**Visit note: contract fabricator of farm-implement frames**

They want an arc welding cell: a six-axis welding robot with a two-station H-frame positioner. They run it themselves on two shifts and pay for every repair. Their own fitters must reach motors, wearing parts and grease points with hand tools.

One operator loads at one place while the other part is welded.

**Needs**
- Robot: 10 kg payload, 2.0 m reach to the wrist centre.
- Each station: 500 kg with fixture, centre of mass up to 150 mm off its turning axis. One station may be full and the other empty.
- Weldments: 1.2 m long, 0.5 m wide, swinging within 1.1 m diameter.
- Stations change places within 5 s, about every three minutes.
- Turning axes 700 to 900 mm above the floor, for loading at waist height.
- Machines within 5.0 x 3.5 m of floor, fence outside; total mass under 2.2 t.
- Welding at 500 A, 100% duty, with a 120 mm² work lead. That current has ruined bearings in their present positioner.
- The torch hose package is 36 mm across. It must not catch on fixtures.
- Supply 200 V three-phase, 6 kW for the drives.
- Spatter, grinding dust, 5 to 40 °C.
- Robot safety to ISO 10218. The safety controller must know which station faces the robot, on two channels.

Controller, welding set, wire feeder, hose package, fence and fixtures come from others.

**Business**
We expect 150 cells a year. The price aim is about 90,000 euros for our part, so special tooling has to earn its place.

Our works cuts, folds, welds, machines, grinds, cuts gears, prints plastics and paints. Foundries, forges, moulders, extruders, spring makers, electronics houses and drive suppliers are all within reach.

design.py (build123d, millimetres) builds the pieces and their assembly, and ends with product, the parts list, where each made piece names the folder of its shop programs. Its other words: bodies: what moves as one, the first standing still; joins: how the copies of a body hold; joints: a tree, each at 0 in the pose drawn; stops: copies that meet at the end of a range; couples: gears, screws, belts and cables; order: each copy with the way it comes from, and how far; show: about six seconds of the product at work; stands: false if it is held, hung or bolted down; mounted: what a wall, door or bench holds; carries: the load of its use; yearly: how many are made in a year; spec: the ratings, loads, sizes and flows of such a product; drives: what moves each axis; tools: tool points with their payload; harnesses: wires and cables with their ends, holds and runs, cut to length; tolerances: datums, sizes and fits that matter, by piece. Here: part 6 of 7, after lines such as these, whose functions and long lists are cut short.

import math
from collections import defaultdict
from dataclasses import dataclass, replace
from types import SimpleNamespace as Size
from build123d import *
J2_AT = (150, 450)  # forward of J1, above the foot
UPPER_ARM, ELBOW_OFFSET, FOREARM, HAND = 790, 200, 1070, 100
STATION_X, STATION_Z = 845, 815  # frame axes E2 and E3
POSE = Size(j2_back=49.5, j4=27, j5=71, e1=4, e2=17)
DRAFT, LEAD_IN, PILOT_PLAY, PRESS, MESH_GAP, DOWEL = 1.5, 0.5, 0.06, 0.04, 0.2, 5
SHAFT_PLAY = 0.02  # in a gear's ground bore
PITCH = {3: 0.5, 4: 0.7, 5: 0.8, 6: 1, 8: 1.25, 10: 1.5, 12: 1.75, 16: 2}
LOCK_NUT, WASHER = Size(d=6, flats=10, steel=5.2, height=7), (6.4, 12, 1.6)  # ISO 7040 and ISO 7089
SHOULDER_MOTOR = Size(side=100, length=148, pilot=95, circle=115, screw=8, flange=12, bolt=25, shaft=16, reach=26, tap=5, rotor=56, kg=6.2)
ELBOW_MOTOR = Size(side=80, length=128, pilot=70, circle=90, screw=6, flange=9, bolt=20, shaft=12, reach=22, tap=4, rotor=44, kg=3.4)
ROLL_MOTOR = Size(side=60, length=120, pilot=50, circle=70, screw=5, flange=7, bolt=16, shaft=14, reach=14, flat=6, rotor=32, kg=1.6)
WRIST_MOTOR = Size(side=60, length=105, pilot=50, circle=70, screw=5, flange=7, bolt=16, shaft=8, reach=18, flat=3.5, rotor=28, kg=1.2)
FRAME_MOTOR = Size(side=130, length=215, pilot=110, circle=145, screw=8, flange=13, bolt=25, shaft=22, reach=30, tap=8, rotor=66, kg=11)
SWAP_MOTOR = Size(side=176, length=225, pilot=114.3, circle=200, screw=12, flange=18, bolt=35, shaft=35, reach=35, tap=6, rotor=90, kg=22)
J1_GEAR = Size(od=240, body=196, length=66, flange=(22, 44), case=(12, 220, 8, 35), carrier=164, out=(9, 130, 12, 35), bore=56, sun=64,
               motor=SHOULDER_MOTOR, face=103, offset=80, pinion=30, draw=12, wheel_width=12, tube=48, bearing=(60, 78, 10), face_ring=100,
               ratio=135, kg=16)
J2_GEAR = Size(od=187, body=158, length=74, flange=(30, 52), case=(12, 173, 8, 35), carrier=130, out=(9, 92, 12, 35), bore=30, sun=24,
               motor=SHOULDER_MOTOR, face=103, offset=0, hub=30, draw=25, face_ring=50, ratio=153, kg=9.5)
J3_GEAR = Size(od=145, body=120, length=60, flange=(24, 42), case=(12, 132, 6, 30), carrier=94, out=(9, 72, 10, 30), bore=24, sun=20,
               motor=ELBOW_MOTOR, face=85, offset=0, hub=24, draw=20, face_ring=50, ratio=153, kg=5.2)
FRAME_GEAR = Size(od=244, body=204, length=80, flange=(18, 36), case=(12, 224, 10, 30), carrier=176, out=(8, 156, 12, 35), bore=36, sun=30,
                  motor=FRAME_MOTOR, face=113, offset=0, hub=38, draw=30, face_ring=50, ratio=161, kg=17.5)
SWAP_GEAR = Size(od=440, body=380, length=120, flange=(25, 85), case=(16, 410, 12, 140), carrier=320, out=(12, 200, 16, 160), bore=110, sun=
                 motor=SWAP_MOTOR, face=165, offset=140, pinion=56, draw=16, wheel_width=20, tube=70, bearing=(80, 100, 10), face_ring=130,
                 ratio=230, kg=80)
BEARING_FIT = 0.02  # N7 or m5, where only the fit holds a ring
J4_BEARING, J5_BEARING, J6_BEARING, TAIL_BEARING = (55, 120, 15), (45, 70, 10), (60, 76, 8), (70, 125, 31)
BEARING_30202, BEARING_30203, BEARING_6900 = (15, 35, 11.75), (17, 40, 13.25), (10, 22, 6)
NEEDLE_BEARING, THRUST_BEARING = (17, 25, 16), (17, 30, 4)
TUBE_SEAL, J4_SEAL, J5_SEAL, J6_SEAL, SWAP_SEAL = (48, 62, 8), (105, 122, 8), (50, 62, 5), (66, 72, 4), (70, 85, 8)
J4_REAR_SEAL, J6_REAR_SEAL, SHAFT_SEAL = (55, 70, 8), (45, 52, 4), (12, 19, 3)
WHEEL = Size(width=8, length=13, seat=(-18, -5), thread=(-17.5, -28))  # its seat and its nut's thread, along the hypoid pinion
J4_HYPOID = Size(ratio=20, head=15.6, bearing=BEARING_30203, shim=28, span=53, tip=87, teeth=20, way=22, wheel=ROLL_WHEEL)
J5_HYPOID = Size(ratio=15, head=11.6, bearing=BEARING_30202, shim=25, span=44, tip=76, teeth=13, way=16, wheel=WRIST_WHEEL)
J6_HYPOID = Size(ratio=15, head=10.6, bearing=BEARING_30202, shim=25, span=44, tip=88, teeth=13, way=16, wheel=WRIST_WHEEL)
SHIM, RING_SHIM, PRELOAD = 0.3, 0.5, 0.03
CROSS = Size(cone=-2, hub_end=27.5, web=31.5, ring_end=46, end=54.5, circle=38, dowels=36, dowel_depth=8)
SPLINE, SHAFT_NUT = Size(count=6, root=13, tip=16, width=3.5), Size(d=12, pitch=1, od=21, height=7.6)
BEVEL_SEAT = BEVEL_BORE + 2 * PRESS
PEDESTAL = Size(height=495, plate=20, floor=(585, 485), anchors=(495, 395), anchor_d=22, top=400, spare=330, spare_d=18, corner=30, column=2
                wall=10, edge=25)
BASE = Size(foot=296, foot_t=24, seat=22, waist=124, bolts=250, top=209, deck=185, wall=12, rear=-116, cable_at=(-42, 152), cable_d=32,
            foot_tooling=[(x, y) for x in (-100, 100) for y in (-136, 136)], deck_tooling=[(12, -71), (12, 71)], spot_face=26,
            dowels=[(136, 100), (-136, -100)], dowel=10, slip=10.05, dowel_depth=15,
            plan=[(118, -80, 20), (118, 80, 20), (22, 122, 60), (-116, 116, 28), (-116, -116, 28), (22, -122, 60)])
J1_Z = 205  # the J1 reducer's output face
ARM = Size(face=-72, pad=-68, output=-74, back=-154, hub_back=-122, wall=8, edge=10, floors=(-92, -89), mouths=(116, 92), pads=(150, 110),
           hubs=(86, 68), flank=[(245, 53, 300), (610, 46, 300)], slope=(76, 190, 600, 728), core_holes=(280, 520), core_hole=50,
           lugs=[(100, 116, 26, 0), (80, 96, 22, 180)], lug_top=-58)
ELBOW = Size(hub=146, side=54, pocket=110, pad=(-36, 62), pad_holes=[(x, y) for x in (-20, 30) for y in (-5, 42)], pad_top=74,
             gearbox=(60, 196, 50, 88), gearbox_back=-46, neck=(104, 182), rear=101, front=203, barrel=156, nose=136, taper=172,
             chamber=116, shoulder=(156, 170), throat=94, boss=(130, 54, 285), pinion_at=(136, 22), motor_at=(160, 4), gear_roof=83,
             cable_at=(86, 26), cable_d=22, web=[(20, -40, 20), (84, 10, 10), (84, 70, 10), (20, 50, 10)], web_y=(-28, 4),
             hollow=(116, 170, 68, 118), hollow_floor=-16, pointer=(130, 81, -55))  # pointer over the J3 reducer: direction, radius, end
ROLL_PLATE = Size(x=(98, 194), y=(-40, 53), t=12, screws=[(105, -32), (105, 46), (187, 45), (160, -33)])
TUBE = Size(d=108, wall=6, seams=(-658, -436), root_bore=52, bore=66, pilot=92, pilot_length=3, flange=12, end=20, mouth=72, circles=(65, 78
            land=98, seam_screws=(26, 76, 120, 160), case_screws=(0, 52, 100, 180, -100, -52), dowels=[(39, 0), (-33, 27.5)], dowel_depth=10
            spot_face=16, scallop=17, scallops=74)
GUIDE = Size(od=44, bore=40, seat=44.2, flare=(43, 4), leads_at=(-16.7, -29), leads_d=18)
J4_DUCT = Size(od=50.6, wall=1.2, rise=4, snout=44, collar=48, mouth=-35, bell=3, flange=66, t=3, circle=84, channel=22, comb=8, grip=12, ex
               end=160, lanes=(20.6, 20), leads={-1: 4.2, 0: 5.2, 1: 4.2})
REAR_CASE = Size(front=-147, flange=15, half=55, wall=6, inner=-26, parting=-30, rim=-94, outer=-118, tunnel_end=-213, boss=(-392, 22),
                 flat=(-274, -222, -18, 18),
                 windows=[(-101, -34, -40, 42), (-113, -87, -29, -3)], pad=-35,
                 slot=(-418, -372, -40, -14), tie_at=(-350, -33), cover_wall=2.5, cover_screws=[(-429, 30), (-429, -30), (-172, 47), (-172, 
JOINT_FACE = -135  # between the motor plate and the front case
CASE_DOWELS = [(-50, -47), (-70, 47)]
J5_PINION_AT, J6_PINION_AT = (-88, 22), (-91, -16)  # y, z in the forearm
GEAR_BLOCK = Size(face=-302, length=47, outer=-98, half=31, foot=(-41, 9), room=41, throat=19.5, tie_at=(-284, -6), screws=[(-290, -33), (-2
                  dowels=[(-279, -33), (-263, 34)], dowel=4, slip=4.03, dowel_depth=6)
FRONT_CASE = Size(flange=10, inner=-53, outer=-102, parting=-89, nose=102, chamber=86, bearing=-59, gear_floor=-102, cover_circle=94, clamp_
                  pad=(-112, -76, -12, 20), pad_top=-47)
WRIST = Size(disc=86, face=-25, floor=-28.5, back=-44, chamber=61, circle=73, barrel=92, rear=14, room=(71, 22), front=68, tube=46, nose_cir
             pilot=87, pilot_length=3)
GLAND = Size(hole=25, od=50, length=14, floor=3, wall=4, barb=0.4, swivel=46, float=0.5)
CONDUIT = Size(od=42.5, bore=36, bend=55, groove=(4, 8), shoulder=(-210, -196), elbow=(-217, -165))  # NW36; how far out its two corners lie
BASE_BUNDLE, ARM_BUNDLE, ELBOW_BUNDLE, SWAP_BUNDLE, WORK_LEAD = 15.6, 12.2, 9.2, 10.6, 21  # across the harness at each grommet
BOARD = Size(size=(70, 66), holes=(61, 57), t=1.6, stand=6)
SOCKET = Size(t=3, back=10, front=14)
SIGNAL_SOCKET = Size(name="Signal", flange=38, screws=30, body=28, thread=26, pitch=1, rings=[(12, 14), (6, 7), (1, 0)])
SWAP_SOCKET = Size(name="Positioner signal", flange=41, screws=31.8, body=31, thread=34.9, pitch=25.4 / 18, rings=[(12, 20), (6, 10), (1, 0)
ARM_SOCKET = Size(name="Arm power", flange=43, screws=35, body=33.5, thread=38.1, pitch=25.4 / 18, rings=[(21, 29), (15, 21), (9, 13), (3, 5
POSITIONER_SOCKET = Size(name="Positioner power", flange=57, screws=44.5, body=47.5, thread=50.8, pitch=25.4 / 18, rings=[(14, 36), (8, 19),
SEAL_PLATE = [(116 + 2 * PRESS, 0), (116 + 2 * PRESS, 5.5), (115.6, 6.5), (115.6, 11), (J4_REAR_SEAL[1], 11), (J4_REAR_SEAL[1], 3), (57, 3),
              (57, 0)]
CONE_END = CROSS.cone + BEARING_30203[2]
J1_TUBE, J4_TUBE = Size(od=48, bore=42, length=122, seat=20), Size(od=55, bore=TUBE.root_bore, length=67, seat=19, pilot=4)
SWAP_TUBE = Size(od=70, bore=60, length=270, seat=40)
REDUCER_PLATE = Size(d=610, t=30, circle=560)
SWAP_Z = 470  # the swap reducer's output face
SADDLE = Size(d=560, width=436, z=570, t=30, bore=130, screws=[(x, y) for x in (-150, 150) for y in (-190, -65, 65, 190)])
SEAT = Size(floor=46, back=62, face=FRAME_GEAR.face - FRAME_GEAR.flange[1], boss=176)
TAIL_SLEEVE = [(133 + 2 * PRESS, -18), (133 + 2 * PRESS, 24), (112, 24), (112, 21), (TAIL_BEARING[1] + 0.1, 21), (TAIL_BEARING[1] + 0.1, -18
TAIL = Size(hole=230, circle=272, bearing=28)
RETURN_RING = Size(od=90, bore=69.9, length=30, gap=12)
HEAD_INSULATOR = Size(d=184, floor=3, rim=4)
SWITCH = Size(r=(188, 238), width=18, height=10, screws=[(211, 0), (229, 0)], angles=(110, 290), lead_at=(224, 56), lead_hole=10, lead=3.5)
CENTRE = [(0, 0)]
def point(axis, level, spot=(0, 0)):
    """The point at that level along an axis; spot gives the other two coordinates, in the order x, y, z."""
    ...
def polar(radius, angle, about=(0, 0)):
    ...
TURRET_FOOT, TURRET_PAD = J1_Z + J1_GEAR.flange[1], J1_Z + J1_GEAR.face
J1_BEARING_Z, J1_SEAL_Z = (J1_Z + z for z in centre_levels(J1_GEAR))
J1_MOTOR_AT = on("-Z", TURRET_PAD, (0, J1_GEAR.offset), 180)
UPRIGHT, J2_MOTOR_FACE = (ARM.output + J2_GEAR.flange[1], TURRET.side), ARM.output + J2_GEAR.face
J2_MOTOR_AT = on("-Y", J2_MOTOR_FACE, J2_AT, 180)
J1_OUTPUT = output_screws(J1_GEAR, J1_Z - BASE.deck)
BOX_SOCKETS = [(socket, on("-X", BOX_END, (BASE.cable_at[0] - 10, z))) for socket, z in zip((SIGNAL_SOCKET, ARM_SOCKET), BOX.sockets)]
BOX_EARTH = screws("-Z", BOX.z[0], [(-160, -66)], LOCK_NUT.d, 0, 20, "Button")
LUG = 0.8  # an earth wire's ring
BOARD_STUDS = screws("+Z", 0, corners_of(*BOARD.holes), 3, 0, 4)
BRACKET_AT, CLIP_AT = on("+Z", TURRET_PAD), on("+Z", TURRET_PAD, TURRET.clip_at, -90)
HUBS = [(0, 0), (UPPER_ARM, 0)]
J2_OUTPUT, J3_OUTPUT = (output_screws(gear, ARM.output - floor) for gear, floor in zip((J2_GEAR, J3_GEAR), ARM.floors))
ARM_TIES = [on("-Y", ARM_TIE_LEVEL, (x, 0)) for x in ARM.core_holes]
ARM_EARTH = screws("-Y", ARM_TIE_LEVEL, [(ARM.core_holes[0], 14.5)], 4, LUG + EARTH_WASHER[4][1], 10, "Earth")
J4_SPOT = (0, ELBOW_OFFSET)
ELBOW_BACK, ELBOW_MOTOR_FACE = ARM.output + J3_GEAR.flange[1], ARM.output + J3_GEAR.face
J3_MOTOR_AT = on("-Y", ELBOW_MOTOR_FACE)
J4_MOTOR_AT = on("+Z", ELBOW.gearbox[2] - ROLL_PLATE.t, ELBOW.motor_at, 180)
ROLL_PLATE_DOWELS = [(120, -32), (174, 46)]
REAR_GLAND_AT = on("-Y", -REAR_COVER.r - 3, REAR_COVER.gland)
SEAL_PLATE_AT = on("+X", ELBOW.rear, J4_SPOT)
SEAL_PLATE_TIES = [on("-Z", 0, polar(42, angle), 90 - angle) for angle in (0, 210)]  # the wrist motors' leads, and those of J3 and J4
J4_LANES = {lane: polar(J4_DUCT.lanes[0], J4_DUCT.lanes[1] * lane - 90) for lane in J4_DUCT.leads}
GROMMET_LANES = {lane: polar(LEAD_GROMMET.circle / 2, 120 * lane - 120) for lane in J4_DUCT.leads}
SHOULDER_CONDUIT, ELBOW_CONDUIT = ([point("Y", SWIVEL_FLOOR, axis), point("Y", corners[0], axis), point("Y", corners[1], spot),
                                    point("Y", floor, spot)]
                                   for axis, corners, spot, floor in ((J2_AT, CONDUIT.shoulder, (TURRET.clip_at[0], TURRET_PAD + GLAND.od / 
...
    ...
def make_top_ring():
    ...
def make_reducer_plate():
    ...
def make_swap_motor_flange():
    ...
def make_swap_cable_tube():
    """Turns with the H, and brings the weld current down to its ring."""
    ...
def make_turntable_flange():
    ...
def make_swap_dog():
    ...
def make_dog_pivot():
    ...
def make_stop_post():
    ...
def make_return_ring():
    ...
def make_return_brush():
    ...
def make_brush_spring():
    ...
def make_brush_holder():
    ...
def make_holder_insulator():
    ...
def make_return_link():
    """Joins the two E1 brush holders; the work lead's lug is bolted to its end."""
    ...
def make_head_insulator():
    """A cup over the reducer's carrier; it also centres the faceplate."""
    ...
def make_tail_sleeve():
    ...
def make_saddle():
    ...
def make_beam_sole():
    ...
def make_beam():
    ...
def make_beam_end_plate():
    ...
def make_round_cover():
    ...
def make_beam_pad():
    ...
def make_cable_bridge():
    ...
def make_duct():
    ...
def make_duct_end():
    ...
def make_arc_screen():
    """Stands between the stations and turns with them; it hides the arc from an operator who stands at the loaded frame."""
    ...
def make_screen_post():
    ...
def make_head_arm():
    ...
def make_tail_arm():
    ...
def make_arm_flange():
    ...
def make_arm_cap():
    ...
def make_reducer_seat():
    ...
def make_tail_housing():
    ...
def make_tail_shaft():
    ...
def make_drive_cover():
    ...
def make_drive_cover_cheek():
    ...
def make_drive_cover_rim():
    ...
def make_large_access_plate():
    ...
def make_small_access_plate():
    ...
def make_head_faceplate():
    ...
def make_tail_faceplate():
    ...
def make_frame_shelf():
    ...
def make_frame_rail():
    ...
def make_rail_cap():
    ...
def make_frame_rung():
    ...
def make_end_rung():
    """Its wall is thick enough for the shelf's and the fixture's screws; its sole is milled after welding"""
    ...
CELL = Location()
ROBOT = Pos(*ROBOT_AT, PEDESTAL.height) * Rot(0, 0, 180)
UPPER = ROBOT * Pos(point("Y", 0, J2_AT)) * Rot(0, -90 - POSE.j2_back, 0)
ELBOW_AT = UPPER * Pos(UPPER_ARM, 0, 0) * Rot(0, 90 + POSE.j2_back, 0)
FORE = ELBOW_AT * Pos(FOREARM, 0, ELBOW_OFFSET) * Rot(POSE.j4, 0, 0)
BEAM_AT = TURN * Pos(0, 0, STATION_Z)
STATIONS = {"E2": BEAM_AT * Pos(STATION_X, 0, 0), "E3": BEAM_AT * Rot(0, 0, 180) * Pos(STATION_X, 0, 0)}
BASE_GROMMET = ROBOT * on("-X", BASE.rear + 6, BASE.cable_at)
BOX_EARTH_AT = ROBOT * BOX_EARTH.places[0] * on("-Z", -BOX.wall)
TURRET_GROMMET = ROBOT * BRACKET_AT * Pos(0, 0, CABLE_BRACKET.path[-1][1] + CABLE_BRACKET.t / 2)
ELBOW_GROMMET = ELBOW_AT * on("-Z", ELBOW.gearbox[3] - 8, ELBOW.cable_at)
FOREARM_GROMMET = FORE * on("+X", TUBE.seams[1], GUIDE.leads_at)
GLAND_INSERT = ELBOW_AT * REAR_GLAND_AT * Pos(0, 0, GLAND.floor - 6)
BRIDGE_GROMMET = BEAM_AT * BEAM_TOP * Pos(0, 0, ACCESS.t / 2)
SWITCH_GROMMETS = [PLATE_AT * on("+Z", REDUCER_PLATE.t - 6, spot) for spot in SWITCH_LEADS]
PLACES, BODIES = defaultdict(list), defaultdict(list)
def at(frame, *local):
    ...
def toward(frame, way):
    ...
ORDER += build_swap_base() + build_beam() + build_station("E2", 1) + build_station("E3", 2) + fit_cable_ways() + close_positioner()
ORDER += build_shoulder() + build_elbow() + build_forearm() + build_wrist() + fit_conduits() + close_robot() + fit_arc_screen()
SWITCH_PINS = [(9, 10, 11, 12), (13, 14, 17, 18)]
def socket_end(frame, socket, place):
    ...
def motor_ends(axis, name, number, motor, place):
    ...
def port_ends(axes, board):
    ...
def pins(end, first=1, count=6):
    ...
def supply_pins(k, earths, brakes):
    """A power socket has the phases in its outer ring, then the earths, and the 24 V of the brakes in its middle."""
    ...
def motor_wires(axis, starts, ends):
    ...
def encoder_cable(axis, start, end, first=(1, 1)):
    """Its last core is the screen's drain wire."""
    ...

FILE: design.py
def signal_link(name, number, socket, axes, length):
    """From a signal socket to its encoder board."""
    nets = {1: "VIN", 2: "GND", **{3 + k: f"SD{k // 2 + 1}{'AB'[k % 2]}" for k in range(2 * len(axes))}, 15: "BATMON", 16: "GND"}
    colours = {"VIN": "red", "GND": "black", "BATMON": "orange"}
    return {"name": name, "after": socket["on"],
            "ends": {"socket": socket, "board": {"board": f"Encoder board-{number}", "ref": "J7"}},
            "runs": [{"via": ["socket", length, "board"], "cover": "twisted"}],
            "wires": [[net, f"socket.{pin}", f"board.{pin}", f"AWG26 PTFE {colours.get(net, ('white', 'blue')[pin % 2])}", 0.5 if pin < 3 else 0.02]
                      for pin, net in nets.items()]}


def earth_end(place, d, way):
    """A ring on a bare spot, under the screw or nut at this place."""
    fasteners = [(f"{name}-{k + 1}", p) for name in PLACES if " screw " in name or "nut" in name for k, p in enumerate(PLACES[name])]
    name, _ = min(fasteners, key=lambda fastener: (fastener[1].position - place.position).length)
    return {"on": name, "by": f"ring M{d}", "at": at(place), "out": toward(place, way), "row": toward(place, "+Z")}


def earth_wire(start, end, size):
    return ["PE", start, end, f"{size} PTFE 600 V green-yellow", 0]


def gripped(name, place, way="+Z"):
    return {"by": name, "at": at(place), "along": toward(place, way)}


def closed_round(name, place):
    """A split grommet, which goes in after the harness."""
    return gripped(name, place) | {"after": name}


def tied(place, bundle, side=0):
    """A tie on the mount that stands at this place; two harnesses lie side by side."""
    number = min(range(len(PLACES["Tie mount"])), key=lambda k: (PLACES["Tie mount"][k].position - place.position).length) + 1
    return {"tie": f"Tie mount-{number}", "after": f"Tie mount-{number}", "at": at(place, 0, side * (bundle + 0.4) / 2, 7.3 + bundle / 2),
            "along": toward(place, "+X")}


def breakout(frame, spot, way):
    return {"at": at(frame, *spot), "along": toward(frame, way)}


def led(frame, *spots):
    return [at(frame, *spot) for spot in spots]


def braided(*via):
    return {"via": list(via), "cover": "braid"}


def sleeved(*via):
    """In a closed, loose sleeve: a second insulation, and a skin that slides."""
    return {"via": list(via), "cover": "sleeve"}


def inside(frame, corners):
    """Points along a conduit, from its swivel on."""
    a, b, c, d = corners
    way, out, cut = (c - b).normalized(), (b - a).normalized(), 0.3 * CONDUIT.bend
    return led(frame, a, b + (way - out) * cut, (b + c) / 2, c - (way + out) * cut)


# The wrist motors' leads part from the arm's under the rear cover, so that the forearm comes off.
WRIST_PLUGS = {"power": Size(by="Micro-Fit 2x6", spot=(86, -8, 235), side=1), "signals": Size(by="DF11 2x6", spot=(86, -8, 247), side=-1)}


def wrist_plug(kind, way, other):
    plug = WRIST_PLUGS[kind]
    return {"by": plug.by, "body": "elbow", "at": at(ELBOW_AT, *plug.spot), "out": toward(ELBOW_AT, way), "row": toward(ELBOW_AT, "+X"),
            "mates": other, "fitted_in_place": True}

def arm_harness():
    """Where it twists, on the axes of J1, J2 and J3, its cores lie loose; it is laid without twist at the middle of each range.

    At J2 and J3 they are greased in their sleeve, which is free in the conduit and the guard's eye, so that the twist spreads from clamp to clamp.
    """
    axes, r, u, e = ["J1", "J2", "J3", "J4", "J5", "J6"], ROBOT, UPPER, ELBOW_AT
    motors = [("Shoulder", 1, SHOULDER_MOTOR, r * J1_MOTOR_AT), ("Shoulder", 2, SHOULDER_MOTOR, r * J2_MOTOR_AT),
              ("Elbow", 1, ELBOW_MOTOR, e * J3_MOTOR_AT), ("Roll", 1, ROLL_MOTOR, e * J4_MOTOR_AT)]
    ends = {"power": socket_end(r, *BOX_SOCKETS[1]), "base earth": earth_end(BOX_EARTH_AT, BOX_EARTH.d, "-X"),
            "arm earth": earth_end(u * ARM_EARTH.places[0], ARM_EARTH.d, "+X"), **port_ends(axes, "Encoder board-2"),
            **{f"wrist {kind}": wrist_plug(kind, "-Y", f"Wrist {kind}.plug") for kind in WRIST_PLUGS}}
    wires, cables = [earth_wire("power.28", "base earth.1", "AWG16"), earth_wire("power.29", "arm earth.1", "AWG18")], []
    for k, (axis, motor) in enumerate(zip(axes, motors)):
        ends |= motor_ends(axis, *motor)
        wires += motor_wires(axis, supply_pins(k, 22, 37), pins(f"{axis} stator"))
        cables.append(encoder_cable(axis, f"{axis} port", f"{axis} encoder"))
    for k, axis in enumerate(axes[4:]):
        wires += motor_wires(axis, supply_pins(4 + k, 22, 37), pins("wrist power", 1 + 6 * k))
        cables.append(encoder_cable(axis, f"{axis} port", "wrist signals", (1, 1 + 6 * k)))
    holds = {"base": closed_round("Base grommet-1", BASE_GROMMET), "axis": closed_round("Bracket grommet-1", TURRET_GROMMET),
             "turret": breakout(r, (0, 0, 436), "+Z"), "clip": gripped("Conduit clip-1", r * CLIP_AT * Pos(-4.5, 0, GLAND.od / 2), "+X"),
             **{f"arm {k + 1}": gripped(f"Cable cradle-{k + 1}", u * place * Pos(0, 0, 7 + ARM_BUNDLE / 2), "+X")
                for k, place in enumerate(ARM_TIES)}, "gland": closed_round("Gland insert-1", GLAND_INSERT),
             "rear": breakout(e * REAR_GLAND_AT, (0, 0, -20), "-Z"), "elbow": closed_round("Elbow grommet-1", ELBOW_GROMMET),
             "plate": tied(e * SEAL_PLATE_AT * SEAL_PLATE_TIES[1], 9), "gearbox": breakout(e, (*ELBOW.cable_at, 15), "-Z")}
    runs = [["power", 105, "base"], ["power", 80, "base earth"], ["arm 1", 40, "arm earth"],
            *[[f"{axis} port", length, "base"] for axis, length in zip(axes, (93, 83, 66, 98, 80, 69))],
            ["base", 720, *led(r, (30, -40, 150), (92, -30, 100), (48, -16, 46), (0, 0, 105), (0, 0, 200), (0, 0, 300)), "axis"],
            sleeved("axis", 22, "turret", 275, *led(r, (-34, 0, 476), (-70, -10, 436), (-52, -34, 352)), "clip"),
            sleeved("clip", 675, *inside(r, SHOULDER_CONDUIT)[::-1], *led(u, (20, -106, 0), (55, -102, 0), (180, -100, 0)), "arm 1"),
            braided("arm 1", 242, "arm 2"),
            sleeved("arm 2", 690, *led(u, (660, -100, 0), (747, -99, 0), (772, -104, 0)), *inside(e, ELBOW_CONDUIT), "gland", 17, "rear"),
            braided("rear", 75, *led(e, (86, -36, 218)), "plate", 130, *led(e, (86, 12, 130)), "elbow", 66, "gearbox"),
            ["rear", 50, "wrist power"], ["rear", 49, "wrist signals"],
            sleeved("turret", 165, *led(r, (-22, 8, 464), (-58, 25, 425)), "J1 stator"),
            ["turret", 155, *led(r, (-22, 4, 474), (-56, 26, 456)), "J1 encoder"],
            sleeved("turret", 210, *led(r, (10, 10, 475), (50, 56, 495), (90, 102, 490)), "J2 stator"),
            ["turret", 265, *led(r, (5, 14, 478), (30, 86, 495), (85, 154, 490)), "J2 encoder"],
            braided("gearbox", 132, *led(e, (86, 48, -20), (64, 78, -40)), "J3 stator"),
            ["gearbox", 170, *led(e, (86, 48, -22), (58, 94, -42)), "J3 encoder"],
            braided("gearbox", 90, *led(e, (95, 36, -15), (118, 36, -26)), "J4 stator"),
            ["gearbox", 135, *led(e, (88, 36, -40), (112, 38, -68)), "J4 encoder"]]
    return [{"name": "Arm", "after": "Elbow cap-1", "ends": ends, "holds": holds, "runs": runs, "wires": wires, "cables": cables},
            signal_link("Arm signals", 2, socket_end(r, *BOX_SOCKETS[0]), axes, 40)]


def wrist_harness():
    """Its three leads lie still in the duct; from there to the rear case's grommet they wind loosely round the guide as J4 turns."""
    e, f, axes = ELBOW_AT, FORE, ["J5", "J6"]
    motors = motor_ends("J5", "Wrist", 1, WRIST_MOTOR, f * J5_MOTOR_AT) | motor_ends("J6", "Wrist", 2, WRIST_MOTOR, f * J6_MOTOR_AT)

    def lead(name, lane, lengths):
        """The holds and runs of one lead, from its plug to the rear case; the leads lie side by side in lanes -1, 0 and 1."""
        angle = J4_DUCT.lanes[1] * lane - 90
        loop = [(x, *polar(26 - 2 * lane, turn, (21, 166))) for x, turn in ((87, -5), (79, -90), (75, -168), (86, 155))]
        holds = {f"{name} elbow": tied(e * SEAL_PLATE_AT * SEAL_PLATE_TIES[0], 5, 2 * lane),
                 **{f"{name} duct {end}": gripped("J4 duct-1", e * SEAL_PLATE_AT * Pos(*J4_LANES[lane], level))
                    for end, level in (("in", J4_DUCT.comb + 8), ("out", J4_DUCT.exit - 8))},
                 f"{name} case": closed_round("Lead grommet-1", FOREARM_GROMMET * Pos(*GROMMET_LANES[lane], TUBE.flange / 2)),
                 f"{name} forearm": tied(f * FOREARM_TIE, 5, 1.8 * lane - 0.7)}
        elbow, way_in, way_out, case, forearm = holds
        return holds, [["plug", lengths[0], elbow],
                       sleeved(elbow, lengths[1], *led(e, *loop), way_in, 91.5, way_out, 452,
                               *led(e, (ELBOW.rear + J4_DUCT.end, *polar(29, angle, J4_SPOT))),
                               *led(f, (TUBE.seams[0], *polar(GUIDE.od / 2 + 4.5, angle - POSE.j4))), case, 89, forearm)]

    def harness(kind, part, leads, branches):
        block = {"block": tied(f * BLOCK_TIE, 6, WRIST_PLUGS[kind].side)}
        return {"name": f"Wrist {kind}", "after": "J4 duct-1",
                "ends": {"plug": wrist_plug(kind, "+Y", f"Arm.wrist {kind}"), **{axis: motors[f"{axis} {part}"] for axis in axes}},
                "holds": {name: hold for holds, _ in leads for name, hold in holds.items()} | block,
                "runs": [run for _, runs in leads for run in runs] + branches}

    power = harness("power", "stator", [lead("power", 0, (65, 150))],
                    [braided("power forearm", 135, *led(f, (-315, -64, -34), (-335, -100, -26)), "J5"),
                     braided("power forearm", 125, *led(f, (-305, -64, -35), (-288, -94, -34)), "block", 140,
                             *led(f, (-262, -107, 34), (-215, -105, 30)), "J6")])
    signals = harness("signals", "encoder", [lead("J5", 1, (75, 148)), lead("J6", -1, (80, 155))],
                      [["J5 forearm", 195, *led(f, (-308, -72, -36), (-335, -104, -34), (-378, -103, -24)), "J5"],
                       ["J6 forearm", 130, *led(f, (-305, -64, -35), (-288, -94, -34)), "block", 135, *led(f, (-266, -107, 36)), "J6"]])
    return [power | {"wires": [wire for k, axis in enumerate(axes) for wire in motor_wires(axis, pins("plug", 1 + 6 * k), pins(axis))]},
            signals | {"cables": [encoder_cable(axis, "plug", axis, (1 + 6 * k, 1)) for k, axis in enumerate(axes)]}]


def switch_lead(k, length):
    """A station switch's own lead is threaded through its grommet and then soldered to the signal socket."""
    switch, name = PLATE_AT * SWAP_SWITCHES[k], f"Station switch-{k + 1}"
    cores = (("+24V", "brown"), (f"S{k + 1}_OUT1", "white"), ("0V", "blue"), (f"S{k + 1}_OUT2", "black"))
    return {"name": f"Station switch {k + 1}", "after": "@swap drive",
            "ends": {"socket": socket_end(CELL, *PANEL_SOCKETS[0]),
                     "switch": {"on": name, "by": "lead", "at": at(switch, SWITCH.r[1], 0, SWITCH.height / 2), "out": toward(switch, "+X")}},
            "holds": {"plate": gripped(f"Switch grommet-{k + 1}", SWITCH_GROMMETS[k])},
            "runs": [["socket", length, *led(CELL, (-170, (30, -110)[k], 270), (*SWITCH_LEADS[k], 300)), "plate", 135,
                      *led(switch, (232, 54, 26), (258, 40, 26), (262, 12, 10)), "switch"]],
            "cables": [{"kind": "4x0.14 sensor cable", "d": SWITCH.lead, "from": "socket", "to": "switch",
                        "cores": [[net, str(SWITCH_PINS[k][pin]), str(pin + 1), colour, 0.05] for pin, (net, colour) in enumerate(cores)]}]}


def positioner_harness():
    axes = ["E1", "E2", "E3"]
    ends = {"power": socket_end(CELL, *PANEL_SOCKETS[1]), "earth": earth_end(DRUM_EARTH.places[0], DRUM_EARTH.d, "+X"),
            **motor_ends("E1", "Swap", 1, SWAP_MOTOR, SWAP_AT * SWAP_MOTOR_AT), **port_ends(axes, "Encoder board-1")}
    holds = {"floor": tied(DRUM_TIE, 13), "bridge": gripped("Bridge grommet-1", BRIDGE_GROMMET)}
    runs = [braided("power", 310, *led(CELL, (-195, 25, 200), (-140, 15, 80)), "floor", 1055, *led(CELL, (-8, 0, 80), (0, 0, 220), (0, 0, 600)),
                    "bridge"),
            *[[f"{axis} port", length, "floor"] for axis, length in zip(axes, (145, 130, 115))], braided("floor", 260, "E1 stator"),
            ["floor", 225, "E1 encoder"], ["power", 305, "earth"]]
    for k, (axis, station) in enumerate(STATIONS.items()):
        head, beam = station * HEAD_AT, station * Pos(-STATION_X, 0, 0)
        ends |= motor_ends(axis, "Frame", k + 1, FRAME_MOTOR, head * FRAME_MOTOR_AT)
        holds |= {f"{axis} {name}": tied(place, 7.8)
                  for name, place in (("duct", BEAM_AT * BEAM_TIES[2 * k]), ("drop", BEAM_AT * BEAM_TIES[2 * k + 1]), ("seat", head * SEAT_TIE))}
        runs += [braided("bridge", 350, *led(beam, (0, -50, 255), (0, -200, 225)), f"{axis} duct", 365, f"{axis} drop", 1105,
                         *led(beam, (0, -790, 222), (5, -ARM_Y, 170), (90, -ARM_Y, 20), (220, -ARM_Y, -20), (560, -ARM_Y + 15, -60)), f"{axis} seat",
                         155, f"{axis} stator"),
                 [f"{axis} seat", 260, f"{axis} encoder"]]
    wires = [wire for k, axis in enumerate(axes) for wire in motor_wires(axis, supply_pins(k, 10, 15), pins(f"{axis} stator"))]
    return [{"name": "Positioner", "after": "Bridge grommet-1", "ends": ends, "holds": holds, "runs": runs,
             "wires": [*wires, earth_wire("power.13", "earth.1", "AWG12")],
             "cables": [encoder_cable(axis, f"{axis} port", f"{axis} encoder") for axis in axes]},
            signal_link("Positioner signals", 1, socket_end(CELL, *PANEL_SOCKETS[0]), axes, 250), switch_lead(0, 505), switch_lead(1, 625)]


HARNESSES = positioner_harness() + arm_harness() + wrist_harness()

# ================================================================ pieces
YELLOW, BLUE, WHITE, OLIVE = "#f2ee0a paint", "#3b52a5 paint", "#fafafa paint", "#5f5010 paint"
GREY, DARK, BLACK = "#cfcfcf paint", "#484848 paint", "#141414 paint"
S235, A356, AL6061, GEAR_STEEL = "mild steel S235", "aluminium A356", "aluminium 6061-T6", "case-hardening steel 16MnCr5"
LAMINATE = "phenolic laminate"
MADE = [
    (S235, GREY, ["Pedestal floor plate", "Pedestal column", "Pedestal top plate"]),
    ("cast iron", DARK, ["Base"]),
    ("cast iron", YELLOW, ["Turret"]),
    (A356, YELLOW, ["Upper arm", "Elbow housing", "Forearm tube", "Forearm extension", "Rear case", "Front case", "Wrist housing"]),
    (AL6061, YELLOW, ["Shoulder cap", "Elbow cap", "Roll motor plate", "Wrist motor plate", "Gear cover"]),
    (AL6061, DARK, ["Connector box", "Connector box lid"]),
    (AL6061, BLACK, ["Wrist nose"]),
    (LAMINATE, "black plastic", ["Torch adapter"]),
    (LAMINATE, "#5a3a1e plastic", ["Head insulator", "Tail sleeve", "Holder insulator"]),
    (AL6061, "aluminium", ["Gear block", "Seal plate"]),
    (LAMINATE, "#5a3a1e plastic", ["Torch cable guide"]),
    ("ABS V0", YELLOW, ["Shoulder cover", "Elbow cover"]),
    ("PA12", YELLOW, ["Forearm cover"]),
    ("PA12", BLACK, ["Rear cover"]),
    (GEAR_STEEL, "steel", ["Roll pinion", "Roll wheel", "Wrist pinion", "Wrist wheel", "Shaft wheel", "Drive shaft"]),
    ("steel C45", "blackened steel", ["Wrist hub", "Tool flange", "J1 cable tube", "J4 cable tube", "Swap cable tube", "J1 dog", "J1 stop", "J2 stop",
                                      "J3 stop", "Swap dog", "Dog pivot", "Stop post"]),
    ("alloy steel 42CrMo4", "blackened steel", ["Roll retainer", "Wrist retainer", "Seal sleeve", "Bearing clamp ring", "J2 washer ring",
                                                "J3 washer ring"]),
    ("steel DC01", "steel", ["Ring gear shim"]),
    (S235, "zinc steel", ["Cable bridge", "Cable bracket"]),
    (S235, WHITE, ["Floor plate", "Drum", "Drum hatch", "Rib", "Top ring", "Connector panel", "Panel lid", "Reducer plate", "Swap motor flange",
                   "Beam", "Beam end plate", "Beam pad",
                   "Drive cover", "Drive cover cheek", "Drive cover rim", "Large access plate", "Small access plate", "Frame rail", "Frame rung",
                   "End rung", "Rail cap"]),
    (S235, BLUE, ["Head arm", "Tail arm", "Arm flange", "Arm cap"]),
    ("cast steel", BLUE, ["Reducer seat"]),
    ("ductile iron", WHITE, ["Tail housing", "Tail shaft"]),
    (S235, YELLOW, ["Duct", "Duct end", "Round cover"]),
    (S235, OLIVE, ["Turntable flange", "Saddle", "Beam sole", "Head faceplate", "Tail faceplate", "Frame shelf"]),
    ("copper", "copper", ["Return ring", "Return link"]),
    ("phosphor bronze", "bronze", ["Return brush"]),
    ("brass C360", "brass", ["Brush holder"]),
    ("spring steel", "steel", ["Brush spring"]),
    ("FR4", "green plastic", ["Encoder board"]),
    ("PA12", "black plastic", ["J2 hub guard", "J3 hub guard", "J4 duct", "Seam liner"]),
    ("steel DC01", "steel", ["J4 ring shim"]),
    (S235, "zinc steel", ["Cable shroud"]),
    (S235, DARK, ["Hand hole cover", "Arc screen", "Screen post"]),
]


def unit(name, kg, parts):
    """The parts of one bought unit: each with its finish and its share of the mass."""
    return {part: {"bought": name, "finish": finish, "material": "steel", "grams": round(1000 * kg * share)}
            for part, (finish, share) in parts.items()}


def motor_unit(name, motor, rating):
    shares = {"stator": (BLACK, 0.58), "rotor": ("steel", 0.22), "brake": (DARK, 0.16), "encoder": ("#b3211b plastic", 0.04)}
    parts = unit(f"AC servo motor {rating}, absolute encoder", motor.kg, {f"{name} motor {part}": v for part, v in shares.items()})
    if motor.side > WRIST_MOTOR.side:
        parts[f"{name} motor rotor"]["threads"] = [thread(False, motor.tap, PITCH[motor.tap], motor.reach, motor.reach - 2.5 * motor.tap)]
    return parts


def reducer_unit(name, gear, rating, joint):
    shares = {"case": ("blackened steel", 0.29), "carrier": ("blackened steel", 0.37), "main bearing": ("steel", 0.03), "disc": ("steel", 0.1),
              "crank": ("steel", 0.018),
              "input gear": ("steel", 0.0045), **({"centre gear": ("steel", 0.05)} if gear.offset else {})}
    parts = unit(f"{'hollow ' * bool(gear.offset)}cycloidal reducer {gear.ratio}:1, {rating} N m, sealed, with main bearings", gear.kg,
                 {f"{name} reducer {part}": v for part, v in shares.items()})
    parts[f"{name} reducer carrier"]["threads"] = joint.threads
    return parts


def hypoid_unit(axis, hypoid, ring, kg, share):
    parts = unit(f"hypoid reducer set {hypoid.ratio}:1, ring {ring} mm, lapped pair", kg,
                 {f"{axis} hypoid ring": ("steel", 1 - share), f"{axis} hypoid pinion": ("steel", share)})
    parts[f"{axis} hypoid pinion"]["threads"] = [thread(True, LOCK_NUT.d, PITCH[LOCK_NUT.d], *WHEEL.thread)]
    return parts


def bearing_unit(name, title, kg, inner=0.45):
    return unit(title, kg, {f"{name} inner ring": ("steel", inner), f"{name} outer ring": ("steel", 1 - inner)})


def thread(male, d, pitch, start, end):
    return {"male": male, "d": d, "pitch": pitch, "from": [0, 0, start], "to": [0, 0, end]}


def bought(name, material, finish, grams, *threads):
    return {"bought": name, "material": material, "finish": finish, "grams": grams, **({"threads": list(threads)} if threads else {})}


def socket_pair(s, contacts, grams):
    return {f"{s.name} socket": bought(f"circular flange socket, {contacts}, keyed", "aluminium", BLACK, grams,
                                       thread(True, s.thread, s.pitch, SOCKET.t, SOCKET.front)),
            f"{s.name} plug": bought(f"circular plug of the controller's {s.name.lower()} cable", "aluminium", DARK, 2 * grams,
                                     thread(False, s.thread, s.pitch, 6, SOCKET.front))}


SCREW_STANDARDS = {"Cap": "ISO4762 ", "Button": "ISO7380 ", "Set": "ISO4026 "}
PIECES = {
    **{name: {"folder": name.lower().replace(" ", "_"), "material": material, "finish": finish} for material, finish, names in MADE
       for name in names},
    **{name: {"bought": SCREW_STANDARDS[name.split()[0]] + name.split()[2]} for name in PLACES if name.split()[0] in SCREW_STANDARDS},
    **{f"Earth screw M{s.d}x{s.length} with thread lock":
       bought(f"button screw M{s.d}x{s.length} with a captive conical spring washer DIN 6796", "steel", "zinc steel", grams,
              thread(True, s.d, PITCH[s.d], LUG - s.grip, -s.length)) for s, grams in ((ARM_EARTH, 2), (DRUM_EARTH, 5))},
    **{name: {"bought": "ISO2338 " + name.split()[-1]} for name in PLACES if name.startswith("Dowel")},
    **{name: {"bought": "BEARING " + name.split()[1]} for name in PLACES if name.startswith("Bearing 6")},
    **{name: {"bought": "ORING " + name.split()[-1], "material": "rubber NBR"} for name in PLACES if name.startswith("O ring")},
    **{name: bought(f"shim DIN 988 {name.split()[1]}x{SHIM}", "steel", "steel", 0.5) for name in PLACES if name.startswith("Shim")},
    "Lock nut": {"bought": "ISO7040 M6"},
    "Washer": {"bought": "ISO7089 M6"},
    "Large washer": {"bought": "ISO7089 M12"},
    "Terminal nut": {"bought": "ISO4032 M10"},
    "Shaft nut": bought("self-locking slotted nut GUK M12x1", "steel", "zinc steel", 10, thread(False, SHAFT_NUT.d, SHAFT_NUT.pitch, 0, SHAFT_NUT.height)),
    "Wave washer": bought("wave washer for a 22 mm ball bearing, 2 mm free", "spring steel", "steel", 0.3) | {"flexible": True},
    "Insulating bush": bought("flanged insulating bush M12, glass epoxy", "FR4", "#b9c48a plastic", 4),
    "Insulating cap": bought("push-in insulating cap 28 for an M12 cap screw", "silicone", "black rubber", 5),
    "Stop buffer": bought("buffer pad 10 x 8, 90 Shore A", "rubber NBR", "black rubber", 1),
    "Diamond pin": bought("diamond locating pin 8 x 20, hardened and ground", "steel", "steel", 6),
    "Diamond pin 6x40": bought("diamond locating pin 6 x 40, hardened and ground", "steel", "steel", 7),
    "Post buffer": bought("buffer sleeve 32 x 40 x 18, 90 Shore A", "rubber NBR", "black rubber", 10),
    **motor_unit("Shoulder", SHOULDER_MOTOR, "2 kW 200 V, 6.4 N m, brake 8 N m"),
    **motor_unit("Elbow", ELBOW_MOTOR, "1 kW 200 V, 3.2 N m, brake 3.8 N m"),
    **motor_unit("Roll", ROLL_MOTOR, "400 W 200 V, 1.3 N m, brake 1.3 N m"),
    **motor_unit("Wrist", WRIST_MOTOR, "200 W 200 V, 0.64 N m, brake 1.3 N m"),
    **motor_unit("Frame", FRAME_MOTOR, "1.8 kW 200 V, 8.6 N m, brake 12 N m"),
    **motor_unit("Swap", SWAP_MOTOR, "3.5 kW 200 V, 16.7 N m, brake 44 N m"),
    **reducer_unit("J1", J1_GEAR, 980, J1_OUTPUT),
    **reducer_unit("J2", J2_GEAR, 800, J2_OUTPUT),
    **reducer_unit("J3", J3_GEAR, 415, J3_OUTPUT),
    **reducer_unit("Frame", FRAME_GEAR, 1078, HEAD_OUTPUT),
    **reducer_unit("Swap", SWAP_GEAR, 3136, SWAP_OUTPUT),
    **hypoid_unit("J4", J4_HYPOID, 104, 0.94, 0.21),
    **hypoid_unit("J5", J5_HYPOID, 84, 0.35, 0.39),
    **hypoid_unit("J6", J6_HYPOID, 58, 0.27, 0.56),
    **unit("spiral bevel reducer set 1.25:1, lapped pair", 0.62, {"Bevel pinion": ("steel", 0.42), "Bevel ring": ("steel", 0.58)}),
    **bearing_unit("J4 bearing", "crossed roller bearing CRBE05515 C, 55 x 120 x 15, inner ring drilled to order", 1.0),
    **bearing_unit("J5 bearing", "crossed roller bearing RB4510, 45 x 70 x 10", 0.15),
    **bearing_unit("J6 bearing", "crossed roller bearing RA6008, 60 x 76 x 8", 0.09),
    **bearing_unit("Bearing 30203", "tapered roller bearing 30203, 17 x 40 x 13.25", 0.08, 0.6),
    **bearing_unit("Bearing 30202", "tapered roller bearing 30202, 15 x 35 x 11.75", 0.055, 0.6),
    "Needle bearing": bought("needle roller bearing NK17/16, 17 x 25 x 16", "steel", "steel", 24),
    **unit("needle thrust bearing AXK1730 with two washers AS1730, 17 x 30 x 4", 0.012,
           {"Thrust bearing cage": ("steel", 0.67), "Thrust bearing washer": ("steel", 0.33)}),
    **bearing_unit("J1 centre bearing", "deep groove ball bearing 6812, 60 x 78 x 10", 0.11),
    **bearing_unit("Swap centre bearing", "deep groove ball bearing 6816, 80 x 100 x 10", 0.15),
    **bearing_unit("Tail bearing", "self-aligning ball bearing 2214-2RS, 70 x 125 x 31", 1.45),
    **unit("MIG welding torch 500 A with collision mount, 20 degree neck", 1.8,
           {"Torch mount": ("#5a5a5a paint", 0.56), "Torch nut": ("black plastic", 0.04), "Torch neck": ("#c9d6d6 paint", 0.28),
            "Torch insulator": ("black plastic", 0.02), "Torch nozzle": ("chrome", 0.09), "Torch tip": ("copper", 0.01)}),
    # The J4 and J6 seals are slimmer than stock sizes, and are moulded to order.
    **{name: bought("lip seal {} x {} x {}".format(*sizes), "rubber NBR", "black rubber", sizes[1] // 5)
       for name, sizes in (("Tube seal", TUBE_SEAL), ("J4 seal", J4_SEAL), ("J5 seal", J5_SEAL), ("J6 seal", J6_SEAL),
                           ("Swap tube seal", SWAP_SEAL), ("J4 rear seal", J4_REAR_SEAL), ("J6 rear seal", J6_REAR_SEAL), ("Shaft seal", SHAFT_SEAL))},
    **socket_pair(ARM_SOCKET, "48 crimp contacts, 500 V, 13 A on the phases", 70),
    **socket_pair(POSITIONER_SOCKET, "23 crimp contacts, 500 V, 23 A on the phases", 110),
    **socket_pair(SIGNAL_SOCKET, "19 solder cups, screened", 50),
    **socket_pair(SWAP_SOCKET, "shell 22, 19 solder cups, screened", 65),
    "Conduit gland": bought("divisible snap-in conduit gland NW36 with strain relief", "PA6", "black plastic", 20),
    "Gland insert": bought("split sealing insert 22 for a conduit gland", "rubber NBR", "black rubber", 3),
    **{name: bought("divisible snap-in swivel conduit gland NW36", "PA6", "black plastic", grams)
       for name, grams in (("Swivel gland", 12), ("Swivel ring", 3))},
    "Shoulder conduit": bought("divisible cable conduit NW36, cut to 350", "PA12", "#b4b4b4 plastic", 110),
    "Elbow conduit": bought("divisible cable conduit NW36, cut to 370", "PA12", "#b4b4b4 plastic", 120),
    "Base grommet": bought("split cable grommet 32, robot harness", "rubber NBR", "black rubber", 8),
    "Bracket grommet": bought("split cable grommet 32 for 3 mm sheet", "rubber NBR", "black rubber", 9),
    "Guide plug": bought("ribbed closing plug 40", "HDPE", "black plastic", 4),
    "Work lead grommet": bought("split cable grommet 32, for a 120 mm2 welding cable", "rubber NBR", "black rubber", 8),
    "Switch grommet": bought("split cable grommet 10", "rubber NBR", "black rubber", 1),
    "Lead grommet": bought("split cable grommet 18 for three leads, with a bend-relief tail", "rubber NBR", "black rubber", 3),
    "Elbow grommet": bought("split cable grommet 22", "rubber NBR", "black rubber", 4),
    "Conduit clip": bought("hinged conduit clip NW36 with strain relief", "PA6", "black plastic", 14),
    "Bridge grommet": bought("split cable grommet 40, positioner harness", "rubber NBR", "black rubber", 8),
    "Closing plug": bought("ribbed closing plug 50", "HDPE", "#f2ee0a plastic", 5),
    "Tie mount": bought("screw-on cable tie mount, M4", "PA6", "black plastic", 2),
    "Cable cradle": bought("screw-on cable clamp with a snap latch, 12 mm", "PA6", "black plastic", 4),
    "Board pillar": bought("hexagon pillar M3 x 6, male and female", "brass", "brass", 1, thread(True, 3, 0.5, 0, -BOARD_STUDS.length),
                           thread(False, 3, 0.5, BOARD.stand, 0.8)),
    "Grease nipple": bought("grease nipple DIN 71412 M6", "steel", "zinc steel", 4, thread(True, 6, 1, 0, -6)),
    "Grease plug": bought("taper screw plug M6, coated with sealant", "steel", "zinc steel", 1, thread(True, 6, 1, 0, -6)),
    "Outlet plug": bought("taper screw plug M10, coated with sealant", "steel", "zinc steel", 5, thread(True, 10, PITCH[10], 0, -10)),
    "Brush braid": bought("flat copper braid 35 mm2 with pressed ends", "copper", "copper", 25),
    "Station switch": bought("inductive safety switch 24 V, flat housing", "PBT-GF30", "#e8a317 plastic", 30),
}
PIECES["Bevel pinion"]["threads"] = [thread(True, SHAFT_NUT.d, SHAFT_NUT.pitch, CROSS.ring_end - 0.5, CROSS.end)]


def dowel_holes(axis, level, spots, position=0.025):
    return [{"at": list(point(axis, level, spot)), "size": "H7", "position": position} for spot in spots]


def pilot_bore(axis, level, spot=(0, 0)):
    return [{"at": list(point(axis, level, spot)), "size": "H8"}]


def register(axis, level, d, size, spot=(0, 0)):
    return [{"at": list(point(axis, level, spot)), "d": d, "size": size}]


def seal_seat(axis, level, seal, spot=(0, 0)):
    return register(axis, level, seal[1], "H8", spot)


def tube_fits(tube, land="h8"):
    """The seat is about s6, and tight enough in an H7 bore to keep the grease in; the lip seal runs on the rest."""
    return register("Z", tube.seat - 5, tube.od + PRESS, [0, 0.02]) + register("Z", tube.length - 5, tube.od, land)


def gear_seat(axis, level, d, *spots, position=0.03):
    """A bearing's seat or a motor's pilot, which sets a distance of centres."""
    return [{"at": list(point(axis, level, spot)), "d": d, "size": "H7", "position": position} for spot in spots or CENTRE]


def shoulder(axis, level, spot):
    return [{"at": list(point(axis, level, spot)), "place": 0.03}]


CLOSE_FEATURES = {
    "Forearm tube": (register("Z", TUBE_START - 2, J4_BEARING[0], "h7") + register("Z", TUBE_SHOULDER - 5, TUBE.land + 2 * PRESS, "js7")
                     + register("Z", TUBE.seams[0] - 1.5, TUBE.pilot - PILOT_PLAY, "h8")),
    "Seal sleeve": register("Z", -5, TUBE.land, "H7") + register("Z", -5, J4_SEAL[0], "h8"),
    "Forearm extension": register("Z", TUBE.seams[0] - 1, TUBE.pilot, "H8") + register("Z", TUBE.seams[1] - 1.5, TUBE.pilot + 6 - PILOT_PLAY, "h8"),
    "Rear case": (dowel_holes("X", REAR_CASE.front - 4, CASE_DOWELS, 0.035) + dowel_holes("Y", REAR_CASE.pad + 3, GEAR_BLOCK.dowels)
                  + register("X", TUBE.seams[1] - 1, TUBE.pilot + 6, "H8")),
    "Gear block": (dowel_holes("Y", REAR_CASE.pad - 3, GEAR_BLOCK.dowels) + gear_seat("X", GEAR_BLOCK.face + 2, WRIST_MOTOR.pilot, J5_MOTOR_SPOT)
                   + gear_seat("X", SHAFT_BEARINGS[0] + 3, BEARING_6900[1], SHAFT_AT)),
    "Wrist motor plate": (dowel_holes("X", JOINT_FACE - 4, CASE_DOWELS) + gear_seat("X", REAR_CASE.front + 2, WRIST_MOTOR.pilot, J6_MOTOR_SPOT)
                          + gear_seat("X", SHAFT_BEARINGS[1] + 3, BEARING_6900[1], SHAFT_AT) + seal_seat("X", REAR_CASE.front + 2, SHAFT_SEAL, SHAFT_AT)),
    "Front case": (dowel_holes("X", JOINT_FACE + 4, CASE_DOWELS) + gear_seat("Y", FRONT_CASE.bearing - 5, J5_BEARING[1])
                   + gear_seat("X", FRONT_CASE.gear_floor + 20, J5_HYPOID.bearing[1], J5_PINION_AT, J6_PINION_AT)
                   + seal_seat("Y", FRONT_CASE.inner - 3, J5_SEAL)),

    "Wrist hub": (gear_seat("Z", CONE_END - 5, BEARING_30203[1]) + gear_seat("Z", CROSS.hub_end - 5, NEEDLE_BEARING[1] - BEARING_FIT)
                  + register("Z", J5_BEARING_END - 5, J5_BEARING[0], "js6") + register("Z", CROSS.cone / 2, WRIST.chamber - PILOT_PLAY, "h7")
                  + dowel_holes("Z", 4, HUB_DOWELS) + dowel_holes("Z", CROSS.hub_end - 4, J5_RING_DOWELS)),
    "Tool flange": (register("Z", -28, J6_BEARING[0], "js6") + register("Z", -50, BEVEL_SEAT, "js6") + register("Z", -12, J6_SEAL[0], "h8")
                    + register("Z", -80, J6_REAR_SEAL[0], "h8")),
    "Wrist nose": (gear_seat("Z", J6_BEARING[2] / 2, J6_BEARING[1]) + shoulder("Z", J6_BEARING[2], (J6_BEARING[1] / 2 - 1.5, 0))
                   + register("Z", -1, WRIST.pilot, "H7") + seal_seat("Z", 25, J6_SEAL)),
    "Wrist housing": (gear_seat("Y", WRIST.back + 5, WRIST.chamber) + register("X", WRIST.front - 1, WRIST.pilot - SHAFT_PLAY, "h7")
                      + dowel_holes("Y", WRIST.back + 4, HUB_DOWELS) + seal_seat("X", WRIST.room[1] - 2, J6_REAR_SEAL)),
    "Head faceplate": register("Z", -1.5, HEAD_INSULATOR.d, "H8"),
    "Head insulator": register("Z", -1.5, HEAD_INSULATOR.d - PILOT_PLAY, "h8") + register("Z", 2, FRAME_GEAR.carrier, "H8"),
    "Roll motor plate": (dowel_holes("Z", ELBOW.gearbox[2] - 4, ROLL_PLATE_DOWELS)
                         + gear_seat("Z", ELBOW.gearbox[2] - ROLL_PLATE.t + 2, ROLL_MOTOR.pilot, ELBOW.motor_at)),
    "Elbow housing": (dowel_holes("Z", ELBOW.gearbox[2] + 4, ROLL_PLATE_DOWELS, 0.03) + pilot_bore("Y", ELBOW_BACK + 8)
                      + gear_seat("Z", ELBOW.gear_roof + 20, J4_HYPOID.bearing[1], ELBOW.pinion_at)
                      + gear_seat("X", ELBOW.shoulder[1] + 8, J4_BEARING[1], J4_SPOT, position=0.05)
                      + gear_seat("Y", ELBOW_MOTOR_FACE - 4, ELBOW_MOTOR.pilot, position=0.04)
                      + shoulder("X", ELBOW.shoulder[1], (0, ELBOW_OFFSET + J4_BEARING[1] / 2 - 5))
                      + register("X", ELBOW.rear + 4, ELBOW.chamber, "H7", J4_SPOT) + seal_seat("X", ELBOW.front - 4, J4_SEAL, J4_SPOT)),
    "Seal plate": register("Z", 3, SEAL_PLATE[0][0], "js7") + seal_seat("Z", 7, J4_REAR_SEAL),
    "J4 cable tube": tube_fits(J4_TUBE) + register("Z", J4_TUBE.pilot / 2, J4_TUBE.od - SHAFT_PLAY, "js6"),
    "J1 cable tube": tube_fits(J1_TUBE),
    "Swap cable tube": tube_fits(SWAP_TUBE, "h6"),
    "Turret": (pilot_bore("Z", TURRET_FOOT + 8) + pilot_bore("Y", UPRIGHT[0] + 8, J2_AT) + gear_seat("Y", J2_MOTOR_FACE - 4, SHOULDER_MOTOR.pilot, J2_AT)
               + gear_seat("Z", TURRET_PAD - 2, SHOULDER_MOTOR.pilot, (0, J1_GEAR.offset))
               + register("Z", J1_SEAL_Z - 3, J1_GEAR.bearing[1] - BEARING_FIT, "JS7") + seal_seat("Z", J1_SEAL_Z + 4, TUBE_SEAL)),
    "Base": pilot_bore("Z", J1_Z + 2) + dowel_holes("Z", BASE.dowel_depth / 2, BASE.dowels, 0.04) + register("Z", BASE.deck + 9, J1_TUBE.od, "H7"),
    "Pedestal top plate": dowel_holes("Z", -PEDESTAL.plate / 2, BASE.dowels, 0.04),
    "Upper arm": [feature for hub in HUBS for feature in pilot_bore("Y", ARM.output + 2, hub)],
    "Reducer plate": pilot_bore("Z", REDUCER_PLATE.t / 2),
    "Swap motor flange": (pilot_bore("Z", SWAP_GEAR.flange[1] + 8)
                          + gear_seat("Z", SWAP_GEAR.face - 2, SWAP_MOTOR.pilot, (SWAP_GEAR.offset, 0), position=0.04)
                          + register("Z", SWAP_SEAL_Z - 4, SWAP_GEAR.bearing[1] - BEARING_FIT, "JS7") + seal_seat("Z", SWAP_SEAL_Z + 4, SWAP_SEAL)),
    "Turntable flange": (register("Z", 15, SWAP_TUBE.od, "H7") + register("Z", -3, SWAP_GEAR.bore - PILOT_PLAY, "h8")
                         + register("Z", SADDLE.z - SWAP_Z + 4, SADDLE.bore - PILOT_PLAY, "h8")),
    "Return ring": register("Z", RETURN_RING.length / 2, RETURN_RING.bore, "H7"),
    "Reducer seat": register("Z", SEAT.floor / 2, FRAME_GEAR.body, "H8") + register("Z", SEAT.face - 2, FRAME_MOTOR.pilot, "H7"),
    "Tail housing": register("Z", 0, TAIL_SLEEVE[0][0] - 2 * PRESS, "H7"),
    "Tail sleeve": register("Z", 0, TAIL_SLEEVE[0][0], "js8") + register("Z", 0, TAIL_SLEEVE[-1][0], "H8"),
    "Tail shaft": register("Z", TAIL.bearing + 15, TAIL_BEARING[0] + BEARING_FIT, "js6") + register("Z", 90, TAIL_BEARING[0], "h6"),
}
# A gear case is measured from the face that its motor plate lies on, and from that face's dowel holes.
DATUMS = {name: {"datums": [list(point(axis, face, spot)), *[list(point(axis, face + depth, hole)) for hole in holes]]}
          for name, axis, face, spot, depth, holes in (("Rear case", "X", REAR_CASE.front, (-90, 50), -4, CASE_DOWELS),
                                                       ("Elbow housing", "Z", ELBOW.gearbox[2], (130, -32), 4, ROLL_PLATE_DOWELS))}


def arm_move(seconds, *angles, steady=False, **positioner):
    return {"move": {**{f"J{k + 1}": angle for k, angle in enumerate(angles)}, **positioner}, "seconds": seconds, "steady": steady}


SHOW = [arm_move(0.8, -25.2, 55.1, -20.1, -8.4, -49.4, 20, E2=-POSE.e2, E3=30),
        arm_move(0.2, -24.7, 59.6, -19, -6.1, -54.5, 20),
        arm_move(0.6, -16.1, 52.6, -10.3, 4.1, -59.9, 0, steady=True),
        arm_move(0.6, -6.3, 48, -4.8, 15.2, -63.9, -20, steady=True),
        arm_move(0.8, 30, 0, -15, -45, -20, 150, E3=0),
        arm_move(3.6, 45, -10, 0, 0, 0, 0, E1=-171 - POSE.e1, E2=20, E3=POSE.e2),
        {"move": {"E1": -180 - POSE.e1, "E1 dog": 34}, "seconds": 0.4}]


def placed(name, shape):
    return [place * shape for place in PLACES[name]]


if __name__ == "__main__":
    assembly = Compound(children=[
        *placed("Floor plate", make_floor_plate()),  # Floor plate
        *placed("Drum", make_drum()),  # Drum
        *placed("Rib", make_rib()),  # Rib
        *placed("Top ring", make_top_ring()),  # Top ring
        *placed("Connector panel", make_connector_panel()),  # Connector panel
        *placed("Encoder board", make_encoder_board()),  # Encoder board
        *placed("Reducer plate", make_reducer_plate()),  # Reducer plate
        *placed("Swap motor flange", make_swap_motor_flange()),  # Swap motor flange
        *placed("Turntable flange", make_turntable_flange()),  # Turntable flange
        *placed("Swap cable tube", make_swap_cable_tube()),  # Swap cable tube
        *placed("Return ring", make_return_ring()),  # Return ring
        *placed("Brush holder", make_brush_holder()),  # Brush holder
        *placed("Brush spring", make_brush_spring()),  # Brush spring
        *placed("Return brush", make_return_brush()),  # Return brush
        *placed("Holder insulator", make_holder_insulator()),  # Holder insulator
        *placed("Return link", make_return_link()),  # Return link
        *placed("Stop post", make_stop_post()),  # Stop post
        *placed("Beam", make_beam()),  # Beam
        *placed("Beam sole", make_beam_sole()),  # Beam sole
        *placed("Beam end plate", make_beam_end_plate()),  # Beam end plate
        *placed("Beam pad", make_beam_pad()),  # Beam pad
        *placed("Saddle", make_saddle()),  # Saddle
        *placed("Swap dog", make_swap_dog()),  # Swap dog
        *placed("Dog pivot", make_dog_pivot()),  # Dog pivot
        *placed("Head arm", make_head_arm()),  # Head arm
        *placed("Arm flange", make_arm_flange()),  # Arm flange
        *placed("Arm cap", make_arm_cap()),  # Arm cap
        *placed("Reducer seat", make_reducer_seat()),  # Reducer seat
        *placed("Head insulator", make_head_insulator()),  # Head insulator
        *placed("Head faceplate", make_head_faceplate()),  # Head faceplate
        *placed("Frame shelf", make_frame_shelf()),  # Frame shelf
        *placed("Tail arm", make_tail_arm()),  # Tail arm
        *placed("Tail housing", make_tail_housing()),  # Tail housing
        *placed("Tail sleeve", make_tail_sleeve()),  # Tail sleeve
        *placed("Tail shaft", make_tail_shaft()),  # Tail shaft
        *placed("Tail faceplate", make_tail_faceplate()),  # Tail faceplate
        *placed("Frame rail", make_frame_rail()),  # Frame rail
        *placed("End rung", make_end_rung()),  # End rung
        *placed("Frame rung", make_frame_rung()),  # Frame rung
        *placed("Rail cap", make_rail_cap()),  # Rail cap
        *placed("Cable bridge", make_cable_bridge()),  # Cable bridge
        *placed("Duct", make_duct()),  # Duct
        *placed("Duct end", make_duct_end()),  # Duct end
        *placed("Arc screen", make_arc_screen()),  # Arc screen
        *placed("Screen post", make_screen_post()),  # Screen post
        *placed("Panel lid", make_panel_lid()),  # Panel lid
        *placed("Drum hatch", make_drum_hatch()),  # Drum hatch
        *placed("Round cover", make_round_cover()),  # Round cover
        *placed("Drive cover rim", make_drive_cover_rim()),  # Drive cover rim
        *placed("Drive cover", make_drive_cover()),  # Drive cover
        *placed("Drive cover cheek", make_drive_cover_cheek()),  # Drive cover cheek
        *placed("Large access plate", make_large_access_plate()),  # Large access plate
        *placed("Small access plate", make_small_access_plate()),  # Small access plate
        *placed("Pedestal floor plate", make_pedestal_floor_plate()),  # Pedestal floor plate
        *placed("Pedestal column", make_pedestal_column()),  # Pedestal column
        *placed("Pedestal top plate", make_pedestal_top_plate()),  # Pedestal top plate
        *placed("Turret", make_turret()),  # Turret
        *placed("J1 stop", make_j1_stop()),  # J1 stop
        *placed("J1 dog", make_j1_dog()),  # J1 dog
        *placed("J2 stop", make_j2_stop()),  # J2 stop
        *placed("Base", make_base()),  # Base
        *placed("Hand hole cover", make_hand_hole_cover()),  # Hand hole cover
        *placed("J1 cable tube", make_j1_cable_tube()),  # J1 cable tube
        *placed("Connector box", make_connector_box()),  # Connector box
        *placed("Cable bracket", make_cable_bracket()),  # Cable bracket
        *placed("Cable shroud", make_cable_shroud()),  # Cable shroud
        *placed("Upper arm", make_upper_arm()),  # Upper arm
        *placed("J2 washer ring", make_j2_washer_ring()),  # J2 washer ring
        *placed("J2 hub guard", make_j2_hub_guard()),  # J2 hub guard
        *placed("J3 washer ring", make_j3_washer_ring()),  # J3 washer ring
        *placed("J3 hub guard", make_j3_hub_guard()),  # J3 hub guard
        *placed("Roll motor plate", make_roll_motor_plate()),  # Roll motor plate
        *placed("Roll pinion", make_roll_pinion()),  # Roll pinion
        *placed("J4 cable tube", make_j4_cable_tube()),  # J4 cable tube
        *placed("J4 ring shim", make_j4_ring_shim()),  # J4 ring shim
        *placed("J4 duct", make_j4_duct()),  # J4 duct
        *placed("Forearm tube", make_forearm_tube()),  # Forearm tube
        *placed("Seam liner", make_seam_liner()),  # Seam liner
        *placed("Seal sleeve", make_seal_sleeve()),  # Seal sleeve
        *placed("Elbow housing", make_elbow_housing()),  # Elbow housing
        *placed("Seal plate", make_seal_plate()),  # Seal plate
        *placed("J3 stop", make_j3_stop()),  # J3 stop
        *placed("Roll retainer", make_roll_retainer()),  # Roll retainer
        *placed("Roll wheel", make_roll_wheel()),  # Roll wheel
